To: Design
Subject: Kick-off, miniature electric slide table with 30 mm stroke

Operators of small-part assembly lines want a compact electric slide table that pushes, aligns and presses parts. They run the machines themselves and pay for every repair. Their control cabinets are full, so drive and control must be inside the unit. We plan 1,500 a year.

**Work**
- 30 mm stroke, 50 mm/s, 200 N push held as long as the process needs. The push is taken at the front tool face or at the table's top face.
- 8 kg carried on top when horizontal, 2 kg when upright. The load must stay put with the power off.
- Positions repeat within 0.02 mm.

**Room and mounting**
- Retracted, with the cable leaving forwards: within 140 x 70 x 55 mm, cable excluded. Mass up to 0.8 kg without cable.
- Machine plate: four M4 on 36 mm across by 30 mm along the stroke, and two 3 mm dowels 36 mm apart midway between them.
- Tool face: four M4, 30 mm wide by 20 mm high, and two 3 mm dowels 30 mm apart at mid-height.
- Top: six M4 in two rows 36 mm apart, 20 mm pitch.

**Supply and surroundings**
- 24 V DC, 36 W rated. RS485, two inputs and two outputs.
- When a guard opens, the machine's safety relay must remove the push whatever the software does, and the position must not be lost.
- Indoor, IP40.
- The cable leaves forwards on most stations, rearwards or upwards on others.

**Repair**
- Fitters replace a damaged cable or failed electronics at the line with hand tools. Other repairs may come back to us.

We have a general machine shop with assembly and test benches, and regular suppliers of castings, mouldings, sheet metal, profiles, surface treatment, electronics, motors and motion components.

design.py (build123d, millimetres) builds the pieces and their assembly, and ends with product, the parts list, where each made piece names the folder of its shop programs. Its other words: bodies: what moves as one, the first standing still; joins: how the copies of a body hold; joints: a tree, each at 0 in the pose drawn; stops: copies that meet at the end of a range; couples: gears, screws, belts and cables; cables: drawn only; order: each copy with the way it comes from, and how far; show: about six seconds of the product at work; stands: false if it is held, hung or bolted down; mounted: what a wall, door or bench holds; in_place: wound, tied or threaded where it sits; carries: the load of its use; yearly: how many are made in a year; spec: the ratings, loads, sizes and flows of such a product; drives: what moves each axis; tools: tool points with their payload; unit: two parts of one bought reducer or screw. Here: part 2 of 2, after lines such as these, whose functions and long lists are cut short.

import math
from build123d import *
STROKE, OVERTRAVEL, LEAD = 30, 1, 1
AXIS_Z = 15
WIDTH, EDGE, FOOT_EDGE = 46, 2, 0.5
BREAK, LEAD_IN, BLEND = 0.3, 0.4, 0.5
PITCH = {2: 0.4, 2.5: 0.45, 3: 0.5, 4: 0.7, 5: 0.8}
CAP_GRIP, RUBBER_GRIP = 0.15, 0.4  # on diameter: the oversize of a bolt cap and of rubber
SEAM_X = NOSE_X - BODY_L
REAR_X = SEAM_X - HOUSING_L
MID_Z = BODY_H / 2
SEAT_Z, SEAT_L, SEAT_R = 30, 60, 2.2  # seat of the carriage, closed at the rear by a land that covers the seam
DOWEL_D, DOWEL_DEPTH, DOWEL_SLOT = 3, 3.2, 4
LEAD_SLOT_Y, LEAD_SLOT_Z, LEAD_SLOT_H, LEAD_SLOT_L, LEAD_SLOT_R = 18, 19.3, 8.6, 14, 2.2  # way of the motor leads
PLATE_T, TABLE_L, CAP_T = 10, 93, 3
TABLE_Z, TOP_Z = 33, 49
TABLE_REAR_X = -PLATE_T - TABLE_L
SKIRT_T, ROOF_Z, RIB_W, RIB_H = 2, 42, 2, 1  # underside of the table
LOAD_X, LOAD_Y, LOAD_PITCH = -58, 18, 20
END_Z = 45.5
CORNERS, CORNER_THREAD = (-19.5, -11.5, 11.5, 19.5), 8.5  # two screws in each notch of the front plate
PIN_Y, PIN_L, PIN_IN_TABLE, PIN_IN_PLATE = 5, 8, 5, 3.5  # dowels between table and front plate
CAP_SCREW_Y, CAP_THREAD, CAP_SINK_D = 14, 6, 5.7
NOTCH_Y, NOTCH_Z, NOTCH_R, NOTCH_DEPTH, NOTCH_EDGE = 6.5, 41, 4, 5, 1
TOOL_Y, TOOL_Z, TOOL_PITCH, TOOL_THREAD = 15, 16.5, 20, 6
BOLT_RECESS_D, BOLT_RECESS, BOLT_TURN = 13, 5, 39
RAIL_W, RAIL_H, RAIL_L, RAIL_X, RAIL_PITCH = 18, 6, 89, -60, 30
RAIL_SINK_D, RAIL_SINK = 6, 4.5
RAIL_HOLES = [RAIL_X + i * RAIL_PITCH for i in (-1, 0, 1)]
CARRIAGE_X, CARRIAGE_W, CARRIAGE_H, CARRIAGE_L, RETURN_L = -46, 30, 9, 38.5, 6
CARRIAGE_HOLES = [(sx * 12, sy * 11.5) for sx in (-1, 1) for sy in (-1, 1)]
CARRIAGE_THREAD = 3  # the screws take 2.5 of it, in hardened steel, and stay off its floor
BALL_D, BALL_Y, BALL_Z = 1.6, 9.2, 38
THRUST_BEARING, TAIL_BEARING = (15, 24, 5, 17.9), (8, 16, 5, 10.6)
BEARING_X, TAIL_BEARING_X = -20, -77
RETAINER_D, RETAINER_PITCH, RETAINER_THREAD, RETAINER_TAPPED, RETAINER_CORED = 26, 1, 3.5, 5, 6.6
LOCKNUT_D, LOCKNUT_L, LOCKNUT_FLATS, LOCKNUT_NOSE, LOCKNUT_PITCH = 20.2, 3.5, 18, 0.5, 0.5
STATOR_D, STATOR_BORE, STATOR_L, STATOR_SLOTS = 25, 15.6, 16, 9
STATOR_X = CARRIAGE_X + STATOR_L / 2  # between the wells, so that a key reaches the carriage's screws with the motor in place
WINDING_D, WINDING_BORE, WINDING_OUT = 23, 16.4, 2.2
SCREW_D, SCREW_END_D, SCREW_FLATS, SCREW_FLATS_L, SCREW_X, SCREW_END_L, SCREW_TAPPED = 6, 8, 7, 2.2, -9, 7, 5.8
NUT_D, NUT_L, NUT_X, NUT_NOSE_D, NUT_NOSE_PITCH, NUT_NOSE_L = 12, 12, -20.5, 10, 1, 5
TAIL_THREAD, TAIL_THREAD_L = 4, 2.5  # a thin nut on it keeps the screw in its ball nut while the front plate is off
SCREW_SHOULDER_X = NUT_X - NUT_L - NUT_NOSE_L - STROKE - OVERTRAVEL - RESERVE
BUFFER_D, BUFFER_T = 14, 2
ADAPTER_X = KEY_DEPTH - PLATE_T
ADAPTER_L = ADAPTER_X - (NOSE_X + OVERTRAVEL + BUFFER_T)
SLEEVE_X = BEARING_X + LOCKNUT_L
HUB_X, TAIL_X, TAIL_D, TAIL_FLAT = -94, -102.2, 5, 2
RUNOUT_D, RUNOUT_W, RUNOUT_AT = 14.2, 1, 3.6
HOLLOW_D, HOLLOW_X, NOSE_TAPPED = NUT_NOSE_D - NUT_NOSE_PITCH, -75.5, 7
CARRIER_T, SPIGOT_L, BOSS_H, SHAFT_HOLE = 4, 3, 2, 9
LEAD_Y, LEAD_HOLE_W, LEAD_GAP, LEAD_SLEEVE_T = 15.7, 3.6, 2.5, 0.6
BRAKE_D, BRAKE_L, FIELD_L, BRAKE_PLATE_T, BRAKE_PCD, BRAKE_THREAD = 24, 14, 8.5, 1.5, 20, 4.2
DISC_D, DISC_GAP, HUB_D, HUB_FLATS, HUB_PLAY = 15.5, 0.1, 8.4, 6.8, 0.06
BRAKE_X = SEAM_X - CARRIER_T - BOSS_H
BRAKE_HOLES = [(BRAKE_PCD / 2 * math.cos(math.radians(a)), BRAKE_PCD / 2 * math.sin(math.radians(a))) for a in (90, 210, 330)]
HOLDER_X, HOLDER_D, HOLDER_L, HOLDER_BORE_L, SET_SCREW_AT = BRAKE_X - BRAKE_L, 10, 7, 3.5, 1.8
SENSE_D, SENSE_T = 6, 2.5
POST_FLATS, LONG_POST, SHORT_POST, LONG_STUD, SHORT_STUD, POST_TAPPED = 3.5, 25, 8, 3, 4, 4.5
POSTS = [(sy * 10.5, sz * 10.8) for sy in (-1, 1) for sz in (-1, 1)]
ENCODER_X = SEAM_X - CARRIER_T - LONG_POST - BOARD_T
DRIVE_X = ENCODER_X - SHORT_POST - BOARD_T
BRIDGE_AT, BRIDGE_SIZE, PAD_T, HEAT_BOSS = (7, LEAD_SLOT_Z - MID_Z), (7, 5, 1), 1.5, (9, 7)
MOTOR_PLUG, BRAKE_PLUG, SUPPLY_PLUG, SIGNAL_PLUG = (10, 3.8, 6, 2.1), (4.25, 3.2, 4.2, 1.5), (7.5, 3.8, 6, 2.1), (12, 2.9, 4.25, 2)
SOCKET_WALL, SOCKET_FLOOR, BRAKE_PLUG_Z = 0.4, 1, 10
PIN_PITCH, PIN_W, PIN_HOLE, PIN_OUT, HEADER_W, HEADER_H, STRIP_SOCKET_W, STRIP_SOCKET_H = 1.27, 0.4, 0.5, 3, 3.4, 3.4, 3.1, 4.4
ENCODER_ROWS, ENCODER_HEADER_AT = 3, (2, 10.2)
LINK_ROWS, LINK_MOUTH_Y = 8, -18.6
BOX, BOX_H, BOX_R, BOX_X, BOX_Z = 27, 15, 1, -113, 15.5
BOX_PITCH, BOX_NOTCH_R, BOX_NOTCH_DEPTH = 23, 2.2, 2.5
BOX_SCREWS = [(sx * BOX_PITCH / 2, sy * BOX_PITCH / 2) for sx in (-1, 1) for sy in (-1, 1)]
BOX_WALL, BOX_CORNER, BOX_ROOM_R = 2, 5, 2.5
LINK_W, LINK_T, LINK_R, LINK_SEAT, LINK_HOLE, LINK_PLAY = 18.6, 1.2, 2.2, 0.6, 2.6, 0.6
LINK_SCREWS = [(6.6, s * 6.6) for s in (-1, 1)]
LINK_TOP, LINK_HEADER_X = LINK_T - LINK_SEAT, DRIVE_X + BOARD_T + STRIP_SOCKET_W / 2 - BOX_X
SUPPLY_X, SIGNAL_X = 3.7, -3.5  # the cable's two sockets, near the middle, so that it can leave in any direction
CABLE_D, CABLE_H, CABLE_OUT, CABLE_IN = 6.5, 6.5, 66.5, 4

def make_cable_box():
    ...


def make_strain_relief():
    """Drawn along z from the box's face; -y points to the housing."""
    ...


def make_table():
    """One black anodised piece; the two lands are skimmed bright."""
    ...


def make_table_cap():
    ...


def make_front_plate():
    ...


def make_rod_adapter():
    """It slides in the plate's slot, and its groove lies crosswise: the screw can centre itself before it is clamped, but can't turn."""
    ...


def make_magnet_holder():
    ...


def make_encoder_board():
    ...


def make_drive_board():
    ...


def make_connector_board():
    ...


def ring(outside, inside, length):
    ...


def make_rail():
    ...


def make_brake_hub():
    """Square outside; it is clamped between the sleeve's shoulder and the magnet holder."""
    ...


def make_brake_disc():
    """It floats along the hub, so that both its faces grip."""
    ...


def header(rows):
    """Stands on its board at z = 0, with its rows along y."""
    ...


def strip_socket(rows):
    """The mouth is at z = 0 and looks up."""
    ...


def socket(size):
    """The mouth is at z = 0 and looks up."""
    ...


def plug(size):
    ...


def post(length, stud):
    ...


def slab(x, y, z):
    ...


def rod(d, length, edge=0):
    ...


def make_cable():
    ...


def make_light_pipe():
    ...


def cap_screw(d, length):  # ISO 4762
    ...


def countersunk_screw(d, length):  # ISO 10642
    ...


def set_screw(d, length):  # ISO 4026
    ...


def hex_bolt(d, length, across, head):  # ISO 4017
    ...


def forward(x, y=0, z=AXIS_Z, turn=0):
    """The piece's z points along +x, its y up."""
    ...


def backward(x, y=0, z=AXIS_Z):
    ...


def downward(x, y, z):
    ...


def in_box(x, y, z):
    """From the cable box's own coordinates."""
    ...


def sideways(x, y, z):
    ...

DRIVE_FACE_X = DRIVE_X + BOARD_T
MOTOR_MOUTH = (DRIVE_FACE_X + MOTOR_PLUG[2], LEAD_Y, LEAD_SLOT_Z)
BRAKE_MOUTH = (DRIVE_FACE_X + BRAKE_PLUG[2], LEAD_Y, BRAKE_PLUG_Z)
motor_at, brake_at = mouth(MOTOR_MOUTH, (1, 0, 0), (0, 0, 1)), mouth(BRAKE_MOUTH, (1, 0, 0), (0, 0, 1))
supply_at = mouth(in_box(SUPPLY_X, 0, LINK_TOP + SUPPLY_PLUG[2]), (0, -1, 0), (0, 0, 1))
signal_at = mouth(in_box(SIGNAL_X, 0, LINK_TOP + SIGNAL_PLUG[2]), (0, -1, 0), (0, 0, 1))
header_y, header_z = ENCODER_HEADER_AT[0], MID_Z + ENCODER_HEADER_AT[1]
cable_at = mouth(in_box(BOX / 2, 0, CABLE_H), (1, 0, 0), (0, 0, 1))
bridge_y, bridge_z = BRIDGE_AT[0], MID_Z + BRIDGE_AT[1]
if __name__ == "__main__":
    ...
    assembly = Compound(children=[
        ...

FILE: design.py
        forward(HUB_X) * make_brake_hub(),  # Brake hub-1
        forward(HOLDER_X + BRAKE_PLATE_T + DISC_GAP) * make_brake_disc(),  # Brake disc-1
        *[backward(BRAKE_X - FIELD_L, y, AXIS_Z + z) * cap_screw(2, 12) for y, z in BRAKE_HOLES],  # Brake screw
        forward(HOLDER_X) * make_magnet_holder(),  # Magnet holder-1
        Location((HOLDER_X - SET_SCREW_AT, 0, AXIS_Z + HOLDER_D / 2)) * set_screw(2, 3),  # Set screw-1
        forward(HOLDER_X - HOLDER_L) * rod(SENSE_D, SENSE_T, 0.15),  # Encoder magnet-1
        *[backward(SEAM_X - CARRIER_T, y, MID_Z + z) * post(LONG_POST, LONG_STUD) for y, z in POSTS],  # Long post
        forward(ENCODER_X, z=MID_Z) * make_encoder_board(),  # Encoder board-1
        *[backward(ENCODER_X, y, MID_Z + z) * post(SHORT_POST, SHORT_STUD) for y, z in POSTS],  # Short post
        forward(DRIVE_X, z=MID_Z) * make_drive_board(),  # Drive board-1
        *[backward(DRIVE_X, y, MID_Z + z) * cap_screw(2, 5) for y, z in POSTS],  # Board screw
        forward(DRIVE_X, bridge_y, bridge_z) * slab(*BRIDGE_SIZE),  # Motor driver-1
        forward(DRIVE_X - BRIDGE_SIZE[2], bridge_y, bridge_z) * slab(*BRIDGE_SIZE[:2], PAD_T),  # Thermal pad-1
        motor_at * socket(MOTOR_PLUG),  # Motor socket-1
        motor_at * plug(MOTOR_PLUG),  # Motor plug-1
        brake_at * socket(BRAKE_PLUG),  # Brake socket-1
        brake_at * plug(BRAKE_PLUG),  # Brake plug-1
        supply_at * socket(SUPPLY_PLUG),  # Supply socket-1
        supply_at * plug(SUPPLY_PLUG),  # Supply plug-1
        signal_at * socket(SIGNAL_PLUG),  # Signal socket-1
        signal_at * plug(SIGNAL_PLUG),  # Signal plug-1
        backward(ENCODER_X, header_y, header_z) * header(ENCODER_ROWS),  # Encoder header-1
        forward(DRIVE_FACE_X + STRIP_SOCKET_H, header_y, header_z) * strip_socket(ENCODER_ROWS),  # Encoder socket-1
        Location(in_box(LINK_HEADER_X, 0, -LINK_SEAT), (-90, 0, 0)) * header(LINK_ROWS),  # Link header-1
        Location((BOX_X + LINK_HEADER_X, LINK_MOUTH_Y, BOX_Z), (90, 0, 0)) * strip_socket(LINK_ROWS),  # Link socket-1
        sideways(0, 0, 0) * make_cable_box(),  # Cable box-1
        *[sideways(x, y, BOX_H - BOX_NOTCH_DEPTH) * cap_screw(2, 16) for x, y in BOX_SCREWS],  # Box screw
        sideways(0, 0, BOX_H - BOX_WALL) * make_light_pipe(),  # Light pipe-1
        sideways(0, 0, -LINK_SEAT) * make_connector_board(),  # Connector board-1
        *[sideways(x, y, LINK_TOP) * cap_screw(2, 4) for x, y in LINK_SCREWS],  # Connector board screw
        cable_at * make_strain_relief(),  # Strain relief-1
        cable_at * make_cable(),  # Cable-1
        forward(-PLATE_T, z=0) * make_table(),  # Table-1
        forward(RAIL_X, z=0) * make_rail(),  # Rail-1
        *[downward(x, 0, ROOF_Z - RAIL_H + RAIL_SINK) * cap_screw(3, 8) for x in RAIL_HOLES],  # Rail screw
        forward(TABLE_REAR_X - CAP_T, z=0) * make_table_cap(),  # Table cap-1
        *[backward(TABLE_REAR_X - CAP_T + 0.05, s * CAP_SCREW_Y, END_Z) * countersunk_screw(2.5, 8) for s in (-1, 1)],  # Table cap screw
        *[forward(-PLATE_T - PIN_IN_TABLE, s * PIN_Y, END_Z) * rod(DOWEL_D, PIN_L, BREAK) for s in (-1, 1)],  # Dowel
        forward(0, z=0) * make_front_plate(),  # Front plate-1
        *[forward(-NOTCH_DEPTH, y, END_Z) * cap_screw(4, 12) for y in CORNERS],  # Corner screw
        forward(ADAPTER_X) * make_rod_adapter(),  # Rod adapter-1
        forward(ADAPTER_X - ADAPTER_L - BUFFER_T) * ring(BUFFER_D, SCREW_END_D - RUBBER_GRIP, BUFFER_T),  # Front buffer-1
        forward(-BOLT_RECESS) * ring(10, 5.3, 1),  # Rod washer-1
        forward(1 - BOLT_RECESS, turn=BOLT_TURN) * hex_bolt(5, 10, 8, 3.5),  # Rod bolt-1
    ])


# ---------------------------------------------------------------- the product

def copies(name, count):
    return [f"{name}-{i + 1}" for i in range(count)]


def made(folder, material, finish, **more):
    return {"folder": folder, "material": material, "finish": finish, **more}


def bought(name, material, finish, grams, **more):
    return {"bought": name, "material": material, "finish": finish, "grams": grams, **more}


def thread(male, d, z0, z1, pitch=None):
    return {"male": male, "d": d, "pitch": pitch or PITCH[d], "from": [0, 0, z0], "to": [0, 0, z1]}


def put(names, way=None, travel=0):
    step = {"put": [names] if isinstance(names, str) else names}
    return {**step, "from": list(way), "travel": travel} if way else step


def wire(d, colour, *points):
    return {"d": d, "finish": f"{colour} plastic", "through": [["frame", list(place), list(way)] for place, way in points]}


FRONT, BACK, UP, DOWN, NEAR, FAR = (1, 0, 0), (-1, 0, 0), (0, 0, 1), (0, 0, -1), (0, -1, 0), (0, 1, 0)
BLACK, PROFILE, BAR = "#2b2b2d anodised", "aluminium 6063-T6", "aluminium 6061-T6"
CARRIAGE = "wide miniature linear guide carriage MGW9H"
BALL_SCREW = "ground ball screw 6 x 1 C5 with sleeve nut"
STATOR = "frameless servo motor stator 25 x 16, 24 V 1.5 A, 0.045 N m, 3000 rpm"
THRUST = "angular contact ball bearing 71802 2RZ, 15 x 24 x 5"
TAIL = "deep groove ball bearing 688 2Z, 8 x 16 x 5"
BRAKE = "spring-applied holding brake 24 x 14, 24 V 2.4 W, 0.06 N m"


def motor_lead(colour, angle, offset):
    start = (STATOR_X - STATOR_L - WINDING_OUT, 10 * math.cos(math.radians(angle)), AXIS_Z + 10 * math.sin(math.radians(angle)))
    z = LEAD_SLOT_Z + offset
    return wire(1.1, colour, (start, BACK), ((SEAM_X + LEAD_SLOT_L, *start[1:]), BACK),
                *[((x, LEAD_Y, z), BACK) for x in (SEAM_X + SPIGOT_L + 0.5, BRAKE_X, MOTOR_MOUTH[0] + MOTOR_PLUG[3])])


def brake_lead(offset):
    z = BRAKE_PLUG_Z + offset
    start = (BRAKE_X - 3, math.sqrt((BRAKE_D / 2) ** 2 - (z - AXIS_Z) ** 2), z)
    return wire(0.8, "yellow", (start, FAR), ((BRAKE_X - 8, LEAD_Y, z), BACK), ((BRAKE_MOUTH[0] + BRAKE_PLUG[3], LEAD_Y, z), BACK))


def core(d, colour, *points):
    """A core of the cable, through (place, way) in the box's own coordinates."""
    return wire(d, colour, *[(in_box(*place), (way[0], -way[2], way[1])) for place, way in points])


def supply_core(colour, s):
    """Looped once beside the sockets: the slack lets the cable leave in any of four directions."""
    r, end, top = 3.35, BOX / 2 - CABLE_IN, LINK_TOP + SUPPLY_PLUG[2] + SUPPLY_PLUG[3]
    y, high, turn = 1.25, top + r, -2.5
    low, out = high - 2 * r, y + 2 * r
    return core(1.1, colour, *[((x, s * side, z), (way[0], s * way[1], way[2])) for (x, side, z), way in (
        ((end, y, low), BACK), ((end - r, y + r, low), FAR), ((end - 2 * r, out, low), BACK), ((turn, out, low), BACK), ((turn - r, out, low + r), UP),
        ((turn, out, high), FRONT), ((SUPPLY_X - r, out, high), FRONT), ((SUPPLY_X, y + r, high), NEAR), ((SUPPLY_X, y, top), DOWN))])


def signal_core(colour, s, i):
    """Over the supply plug and past the light pipe, five on each side, and folded back into the signal plug."""
    r, end, top = 1.85, BOX / 2 - CABLE_IN, LINK_TOP + SIGNAL_PLUG[2] + SIGNAL_PLUG[3]
    lane, way, level, high, turn = 2.3 + 0.65 * i, 0.5 + i, top + 2.4, top + 3 * r, SIGNAL_X - r - 1.5
    return core(0.6, colour, *[((x, s * y, z), heading) for (x, y, z), heading in (
        ((end, 0.33 + 0.55 * i, CABLE_H + 2.4 - 0.06 * i * i - 0.3 * i), BACK), ((SUPPLY_X + 1, lane, level), BACK), ((SUPPLY_X - 1, lane, level), BACK),
        ((-2.3, lane, high), BACK), ((turn, (lane + way) / 2 + 0.3, high), BACK), ((turn - r, (lane + 3 * way) / 4, high - r), DOWN), ((turn, way, top + r), FRONT),
        ((SIGNAL_X - r, way, top + r), FRONT), ((SIGNAL_X, way, top), DOWN))])


product = {
    "name": "Wide-guide miniature electric slide table, 30 mm stroke, with brake",
    "yearly": 1500,
    "pieces": {
        "Body": made("body", PROFILE, BLACK, threads=[{"male": False, "d": RETAINER_D, "pitch": RETAINER_PITCH, "from": [0, AXIS_Z, 0], "to": [0, AXIS_Z, -RETAINER_TAPPED]}]),
        "Rear housing": made("rear_housing", PROFILE, BLACK),
        "Rear cover": made("rear_cover", BAR, BLACK),
        "Table": made("table", PROFILE, BLACK),  # the two skimmed lands are bare aluminium
        "Table cap": made("table_cap", BAR, BLACK),
        "Front plate": made("front_plate", BAR, BLACK),
        "Cable box": made("cable_box", BAR, BLACK),
        "Strain relief": made("strain_relief", "TPU", "black rubber"),
        "Bearing carrier": made("bearing_carrier", BAR, "aluminium"),
        "Retainer": made("retainer", "free-cutting steel 11SMnPb30", "blackened steel", threads=[thread(True, RETAINER_D, 0, -RETAINER_THREAD, RETAINER_PITCH)]),
        "Rotor sleeve": made("rotor_sleeve", "steel C45", "steel", threads=[
            thread(True, THRUST_BEARING[0], 0, -RUNOUT_AT, LOCKNUT_PITCH),
            thread(False, NUT_NOSE_D, NUT_X - NUT_L - SLEEVE_X, NUT_X - NUT_L - SLEEVE_X - NOSE_TAPPED, NUT_NOSE_PITCH)]),
        "Locknut": made("locknut", "free-cutting steel 11SMnPb30", "blackened steel", threads=[thread(False, THRUST_BEARING[0], 0, -LOCKNUT_L, LOCKNUT_PITCH)]),
        "Rod adapter": made("rod_adapter", "stainless steel 303", "stainless steel"),
        "Magnet holder": made("magnet_holder", "brass C360", "brass"),
        "Encoder board": made("encoder_board", "FR4", "green plastic"),
        "Drive board": made("drive_board", "FR4", "green plastic"),
        "Connector board": made("connector_board", "FR4", "green plastic"),
        "Rail": bought("wide miniature linear guide rail MGWR9R, 89 long", "stainless steel 420", "stainless steel", 69),
        "Carriage": bought(CARRIAGE, "stainless steel 420", "stainless steel", 53, threads=[
            {"male": False, "d": 3, "pitch": PITCH[3], "from": [y, SEAT_Z, x], "to": [y, SEAT_Z + CARRIAGE_THREAD, x]} for x, y in CARRIAGE_HOLES]),
        "Ball return": bought(CARRIAGE, "acetal (POM)", "black plastic", 2),
        "Ball screw": bought(BALL_SCREW, "bearing steel 100Cr6", "steel", 12, threads=[
            thread(False, 5, 0, -SCREW_TAPPED), thread(True, TAIL_THREAD, SCREW_SHOULDER_X - SCREW_X, SCREW_SHOULDER_X - SCREW_X - TAIL_THREAD_L)]),
        "Ball nut": bought(BALL_SCREW, "bearing steel 100Cr6", "steel", 9, threads=[thread(True, NUT_NOSE_D, -NUT_L, -NUT_L - NUT_NOSE_L, NUT_NOSE_PITCH)]),
        "Stator core": bought(STATOR, "electrical steel M270-35A", "steel", 23),
        "Stator winding": bought(STATOR, "copper", "copper", 13),
        "Rotor magnet": bought("frameless servo motor rotor, NdFeB magnet ring 15 x 12 x 16", "NdFeB", "nickel", 7.5),
        "Thrust bearing outer ring": bought(THRUST, "bearing steel 100Cr6", "steel", 4.5),
        "Thrust bearing inner ring": bought(THRUST, "bearing steel 100Cr6", "steel", 2.5),
        "Tail bearing outer ring": bought(TAIL, "bearing steel 100Cr6", "steel", 2.6),
        "Tail bearing inner ring": bought(TAIL, "bearing steel 100Cr6", "steel", 1.2),
        "Wave washer": bought("bearing preload wave washer 15.7 x 13.5, free height 1.6", "spring steel", "blackened steel", 0.1, flexible=True),  # drawn flat, at its fitted height
        "Brake field": bought(BRAKE, "mild steel S235", "zinc steel", 30),
        "Brake hub": bought(BRAKE, "steel C45", "blackened steel", 1),
        "Brake disc": bought(BRAKE, "phenolic laminate", "brown plastic", 0.7),
        "Encoder magnet": bought("diametrically magnetised sensor magnet, NdFeB N35, 6 x 2.5", "NdFeB", "nickel", 0.5),
        "Front buffer": bought("polyurethane washer 14 x 7.6 x 2, 95 Shore A", "TPU", "black rubber", 0.25),
        "Tail buffer": bought("push-in polyurethane bumper 5 x 4, stem 2.5, 95 Shore A", "TPU", "black rubber", 0.1),
        "Wiper": bought("oiled felt ring 10 x 5.6 x 1.5, scarfed", "felt", "grey felt", 0.04),  # its slanted cut is not drawn
        "Lead sleeve": bought("silicone sleeving 6 x 7.5, cut 5 long", "silicone", "white rubber", 0.07),
        "Well cap": bought("rail bolt cap M3, 6.65 x 1.2", "acetal (POM)", "black plastic", 0.05),
        "Long post": bought("hexagon spacer M2 x 25, male and female", "brass C360", "brass", 2.1, threads=[
            thread(True, 2, 0, -LONG_STUD), thread(False, 2, LONG_POST, LONG_POST - POST_TAPPED)]),
        "Short post": bought("hexagon spacer M2 x 8, male and female", "brass C360", "brass", 0.7, threads=[
            thread(True, 2, 0, -SHORT_STUD), thread(False, 2, SHORT_POST, SHORT_POST - POST_TAPPED)]),
        "Motor driver": bought("three-phase motor driver chip DRV8316, 35 V 8 A peak, VQFN 5 x 7", "bakelite", "black plastic", 0.1),
        "Thermal pad": bought("self-adhesive thermal gap pad 5 x 7, 2 thick", "silicone", "grey rubber", 0.2),  # drawn squeezed by 25%
        "Motor socket": bought("socket JST B3B-EH-A, 3 ways, 3 A", "PA6", "white plastic", 0.3),
        "Motor plug": bought("plug JST EHR-3, 3 A", "PA6", "white plastic", 0.2),
        "Brake socket": bought("socket Molex PicoBlade 53047-0210, 2 ways, 1 A", "PA6", "white plastic", 0.1),
        "Brake plug": bought("plug Molex PicoBlade 51021-0200, 1 A", "PA6", "white plastic", 0.05),
        "Supply socket": bought("socket JST B2B-EH-A, 2 ways, 3 A", "PA6", "white plastic", 0.25),
        "Supply plug": bought("plug JST EHR-2, 3 A", "PA6", "white plastic", 0.15),
        "Signal socket": bought("socket JST BM10B-SRSS-TB, 10 ways, 1 A", "PA6", "white plastic", 0.2),
        "Signal plug": bought("plug JST SHR-10V-S, 1 A", "PA6", "white plastic", 0.1),
        "Encoder header": bought("pin header 2 x 3, 1.27 pitch, surface mount, 1 A a pin", "PA6", "black plastic", 0.1),
        "Encoder socket": bought("socket strip 2 x 3, 1.27 pitch, surface mount, 1 A a pin", "PA6", "black plastic", 0.1),
        "Link header": bought("pin header 2 x 8, 1.27 pitch, surface mount, 1 A a pin", "PA6", "black plastic", 0.3),
        "Link socket": bought("right-angle socket strip 2 x 8, 1.27 pitch, 1 A a pin", "PA6", "black plastic", 0.3),
        "Light pipe": bought("press-fit light pipe 2.5 x 13", "PC", "#b4b4b4 plastic", 0.08),  # held by crush ribs, drawn smooth
        "Cable": bought("shielded cable 6.5 mm, 2 x 0.34 + 9 x 0.08 mm2", "PVC", "black rubber", 4),  # 1 m long, drawn and weighed as a stub
        "Tie screw": {"bought": "ISO4762 M2.5x50", "finish": "blackened steel"},
        "Carriage screw": {"bought": "ISO4762 M3x5"},
        "Carrier screw": {"bought": "ISO4762 M2.5x8"},
        "Brake screw": {"bought": "ISO4762 M2x12"},
        "Set screw": {"bought": "ISO4026 M2x3"},
        "Board screw": {"bought": "ISO4762 M2x5"},
        "Connector board screw": {"bought": "ISO4762 M2x4"},
        "Box screw": {"bought": "ISO4762 M2x16", "finish": "blackened steel"},
        "Rail screw": {"bought": "ISO4762 M3x8", "finish": "stainless steel"},
        "Table cap screw": {"bought": "ISO10642 M2.5x8", "finish": "blackened steel"},
        "Dowel": {"bought": "ISO2338 3x8"},
        "Seam dowel": {"bought": "ISO2338 2x6"},
        "Tail nut": {"bought": "ISO4035 M4"},
        "Corner screw": {"bought": "ISO4762 M4x12", "finish": "blackened steel"},
        "Rod washer": {"bought": "ISO7089 M5", "finish": "blackened steel"},
        "Rod bolt": {"bought": "ISO4017 M5x10", "finish": "stainless steel"},
    },
    "bodies": {
        "frame": ["Body-1"],
        "table": ["Table-1", "Rail-1", *copies("Rail screw", 3), "Table cap-1", *copies("Table cap screw", 2), *copies("Dowel", 2), "Front plate-1",
                  *copies("Corner screw", 4), "Rod adapter-1", "Front buffer-1", "Rod washer-1", "Rod bolt-1", "Ball screw-1", "Tail nut-1"],
        "rotor": ["Rotor sleeve-1", "Locknut-1", "Rotor magnet-1", "Ball nut-1", *copies("Thrust bearing inner ring", 2), "Tail bearing inner ring-1",
                  "Brake hub-1", "Brake disc-1", "Magnet holder-1", "Set screw-1", "Encoder magnet-1"],
    },
    "joins": [
        ["Stator core-1", "Body-1", "glue"], ["Rotor magnet-1", "Rotor sleeve-1", "glue"], ["Ball nut-1", "Rotor sleeve-1", "glue"],
        ["Encoder magnet-1", "Magnet holder-1", "glue"], ["Thermal pad-1", "Motor driver-1", "glue"], ["Tail bearing inner ring-1", "Rotor sleeve-1", "press"],
        *[[inner, "Rotor sleeve-1", "press"] for inner in copies("Thrust bearing inner ring", 2)],
        *[[cap, "Body-1", "press"] for cap in copies("Well cap", 4)], *[[pin, "Table-1", "press"] for pin in copies("Dowel", 2)],
        ["Front buffer-1", "Ball screw-1", "press"], ["Light pipe-1", "Cable box-1", "press"], ["Lead sleeve-1", "Bearing carrier-1", "press"],
        *[[buffer, "Body-1", "press"] for buffer in copies("Tail buffer", 2)], ["Wiper-1", "Retainer-1", "press"], ["Strain relief-1", "Cable-1", "overmould"],
        # Threads that turn, reverse or shake take locking compound of medium strength, which hand tools undo cold.
        ["Locknut-1", "Rotor sleeve-1", "glue"], ["Retainer-1", "Body-1", "glue"], ["Tail nut-1", "Ball screw-1", "glue"],
        ["Rod bolt-1", "Ball screw-1", "glue"], ["Set screw-1", "Magnet holder-1", "glue"],
        *[[f"{part}-1", "Drive board-1", "solder"] for part in ("Motor driver", "Motor socket", "Brake socket", "Link socket", "Encoder socket")],
        *[[f"{part}-1", "Connector board-1", "solder"] for part in ("Link header", "Supply socket", "Signal socket")],
        ["Encoder header-1", "Encoder board-1", "solder"],
        # The plugs are held by their contacts and by a detent or latch, and pull out again
        *[[f"{lead} plug-1", f"{lead} socket-1", "press"] for lead in ("Motor", "Brake", "Supply", "Signal")],
    ],
    "joints": [
        {"name": "slide", "type": "slide", "on": "frame", "moves": "table", "at": [CARRIAGE_X, 0, BALL_Z], "axis": [1, 0, 0], "range": [-OVERTRAVEL, STROKE + OVERTRAVEL]},
        {"name": "rotor", "type": "hinge", "on": "frame", "moves": "rotor", "at": [BEARING_X - THRUST_BEARING[2], 0, AXIS_Z], "axis": [1, 0, 0]},
    ],
    # The encoder is absolute within a turn. After power-up the drive homes on the front buffer, at 5 mm/s and 78 N at most.
    "stops": [{"joint": "slide", "at": -OVERTRAVEL, "between": ["Front buffer-1", "Retainer-1"]},
              {"joint": "slide", "at": STROKE + OVERTRAVEL, "between": ["Table-1", "Tail buffer-1"]}],
    "couples": [{"follows": "rotor", "drive": "slide", "ratio": -360 / LEAD, "between": ["Ball nut-1", "Ball screw-1"], "unit": True}],
    "drives": [{"joint": "slide", "by": ["Stator core-1", "Rotor magnet-1"], "rated": 200, "peak": 400, "speed": 50, "brake": True}],
    "tools": [{"on": "Table-1", "at": [LOAD_X, 0, TOP_Z], "payload_kg": 8}],
    # Rails: +24 V, 1.5 A rated and 3 A peak, from the machine's supply through the cable, the supply plug, the 4 A fuse and three pins of the link header.
    #   Surges are clamped at 33 V, under the 36 V of the converter and the 40 V that the bridge bears.
    #   RUN, 24 V 0.1 A, from the machine's safety relay, by a core of its own. It is the brake's only feed, and it alone lifts the bridge's DRVOFF.
    #   Opening that relay is the stop: the bridge is off and the brake closes, whatever motor or firmware do; controller and encoder stay on and keep the position.
    #   +3.3 V, 0.15 A, from the step-down converter of the drive board, for controller, encoder and RS485.
    # Motor: DRV8316 bridge, 8 A peak, by three 0.25 mm2 leads and the 3 A motor plug.
    # Brake: 0.1 A from RUN, through a low-side switch with a freewheel diode, by two leads and the brake plug.
    # Encoder: MA702 read by SPI, through the encoder header.
    # RS485, two isolated inputs and two isolated 100 mA outputs (NPN or PNP, each pair with its own common): eight cores, the signal plug and the link header.
    # The cable's shield goes by the signal plug to the housing, through a screw of the connector board.
    "cables": [
        motor_lead("red", 40, -2.5), motor_lead("white", 50, 0), motor_lead("black", 60, 2.5),
        brake_lead(-0.6), brake_lead(0.6),
        supply_core("red", 1), supply_core("black", -1), signal_core("orange", 1, 4), signal_core("green", -1, 4),
        *[signal_core("grey", s, i) for s in (-1, 1) for i in range(4)],
    ],
    "order": [
        put("Body-1"),
        put(["Carriage-1", *copies("Ball return", 2)], UP, 15), put(copies("Carriage screw", 4), DOWN, 40), put(copies("Well cap", 4), DOWN, 8),
        put(copies("Tail buffer", 2), BACK, 25), put(copies("Seam dowel", 2), BACK, 8), put(["Stator core-1", "Stator winding-1"], BACK, 45),
        {"group": "screw", "steps": [put(["Ball screw-1", "Ball nut-1"]), put("Tail nut-1", BACK, 10)]},
        {"group": "rotor", "steps": [
            put("Rotor sleeve-1"), put("Rotor magnet-1", BACK, 62),
            put(["Thrust bearing inner ring-1", "Thrust bearing outer ring-1"], FRONT, 18), put(["Thrust bearing inner ring-2", "Thrust bearing outer ring-2"], FRONT, 14),
            put("Locknut-1", FRONT, 8), put("@screw", FRONT, 64)]},
        put("@rotor", FRONT, 95), put("Retainer-1", FRONT, 15), put("Wiper-1", FRONT, 14),
        put(["Tail bearing inner ring-1", "Tail bearing outer ring-1"], BACK, 30), put("Wave washer-1", BACK, 25),
        put("Bearing carrier-1", BACK, 32), put("Lead sleeve-1", BACK, 10), put(copies("Carrier screw", 2), BACK, 14),
        put(["Brake field-1", "Brake disc-1", "Brake hub-1"], BACK, 24), put(copies("Brake screw", 3), BACK, 22),
        {"group": "magnet", "steps": [put("Magnet holder-1"), put("Encoder magnet-1", BACK, 6)]},
        put("@magnet", BACK, 8), put("Set screw-1", UP, 20), put(copies("Long post", 4), BACK, 30),
        {"group": "encoder", "steps": [put("Encoder board-1"), put("Encoder header-1", BACK, 6)]},
        put("@encoder", BACK, 10), put(copies("Short post", 4), BACK, 10),
        {"group": "drive", "steps": [
            put("Drive board-1"), put("Motor driver-1", BACK, 6),
            put(["Motor socket-1", "Brake socket-1", "Link socket-1", "Encoder socket-1"], FRONT, 8)]},
        put("@drive", BACK, 15), put(copies("Board screw", 4), BACK, 10),
        {"put": ["Motor plug-1", "Brake plug-1"], "path": [[6, 0, 0], [0, 15, 0]]},
        put("Rear housing-1", BACK, 52), put("Thermal pad-1", BACK, 10), put("Rear cover-1", BACK, 12), put(copies("Tie screw", 4), BACK, 58),
        {"group": "table", "steps": [
            put("Table-1"), put(copies("Dowel", 2), FRONT, 10), put("Rail-1", DOWN, 15), put(copies("Rail screw", 3), DOWN, 20),
            put("Table cap-1", BACK, 8), put(copies("Table cap screw", 2), BACK, 12)]},
        put("@table", BACK, 125),
        put("Front buffer-1", FRONT, 12), put("Rod adapter-1", FRONT, 10), put("Front plate-1", FRONT, 12),
        put(copies("Corner screw", 4), FRONT, 20), put("Rod washer-1", FRONT, 10), put("Rod bolt-1", FRONT, 20),
        {"group": "link", "steps": [put("Connector board-1"), put("Link header-1", FAR, 8), put(["Supply socket-1", "Signal socket-1"], NEAR, 8)]},
        put("@link", NEAR, 12), put(copies("Connector board screw", 2), NEAR, 12),
        # The cable is plugged in the open; then the box comes down over plugs and strain relief.
        {"group": "cable", "steps": [put("Cable-1"), {"put": ["Strain relief-1"], "in_place": "poured"}]},  # injected round the cable
        put("@cable", NEAR, 15), put(["Supply plug-1", "Signal plug-1"], NEAR, 10),
        {"group": "box", "steps": [put("Cable box-1"), put("Light pipe-1", FAR, 20)]},
        put("@box", NEAR, 15), put(copies("Box screw", 4), NEAR, 22),
    ],
    "show": [{"move": {"slide": 25}, "seconds": 0.9}, {"move": {"slide": STROKE}, "seconds": 1.5, "steady": True}, {"move": {"slide": 0}, "seconds": 1},
             {"move": {"slide": 15}, "seconds": 0.8}, {"move": {"slide": STROKE}, "seconds": 0.8}, {"move": {"slide": 0}, "seconds": 1}],
    "carries": [{"on": ["Table-1"], "newtons": 80}],
    "stands": False,
    "mounted": ["Body-1"],
    "spec": {
        "grams": 690, "size": [-REAR_X, WIDTH + BOX_H, TOP_Z], "volts": 24, "watts": 36, "ip": 40,
        "work": [{"drive": "slide", "by": "motor", "out": "slide", "travel": STROKE, "newtons": 200, "rated": 250}],
        "loads": [{"on": "Front plate-1", "newtons": 200, "way": [-1, 0, 0], "at": [0, 0, TOOL_Z]},
                  {"on": "Table-1", "newtons": 200, "way": [-1, 0, 0], "at": [LOAD_X, 0, TOP_Z]}],
    },
}
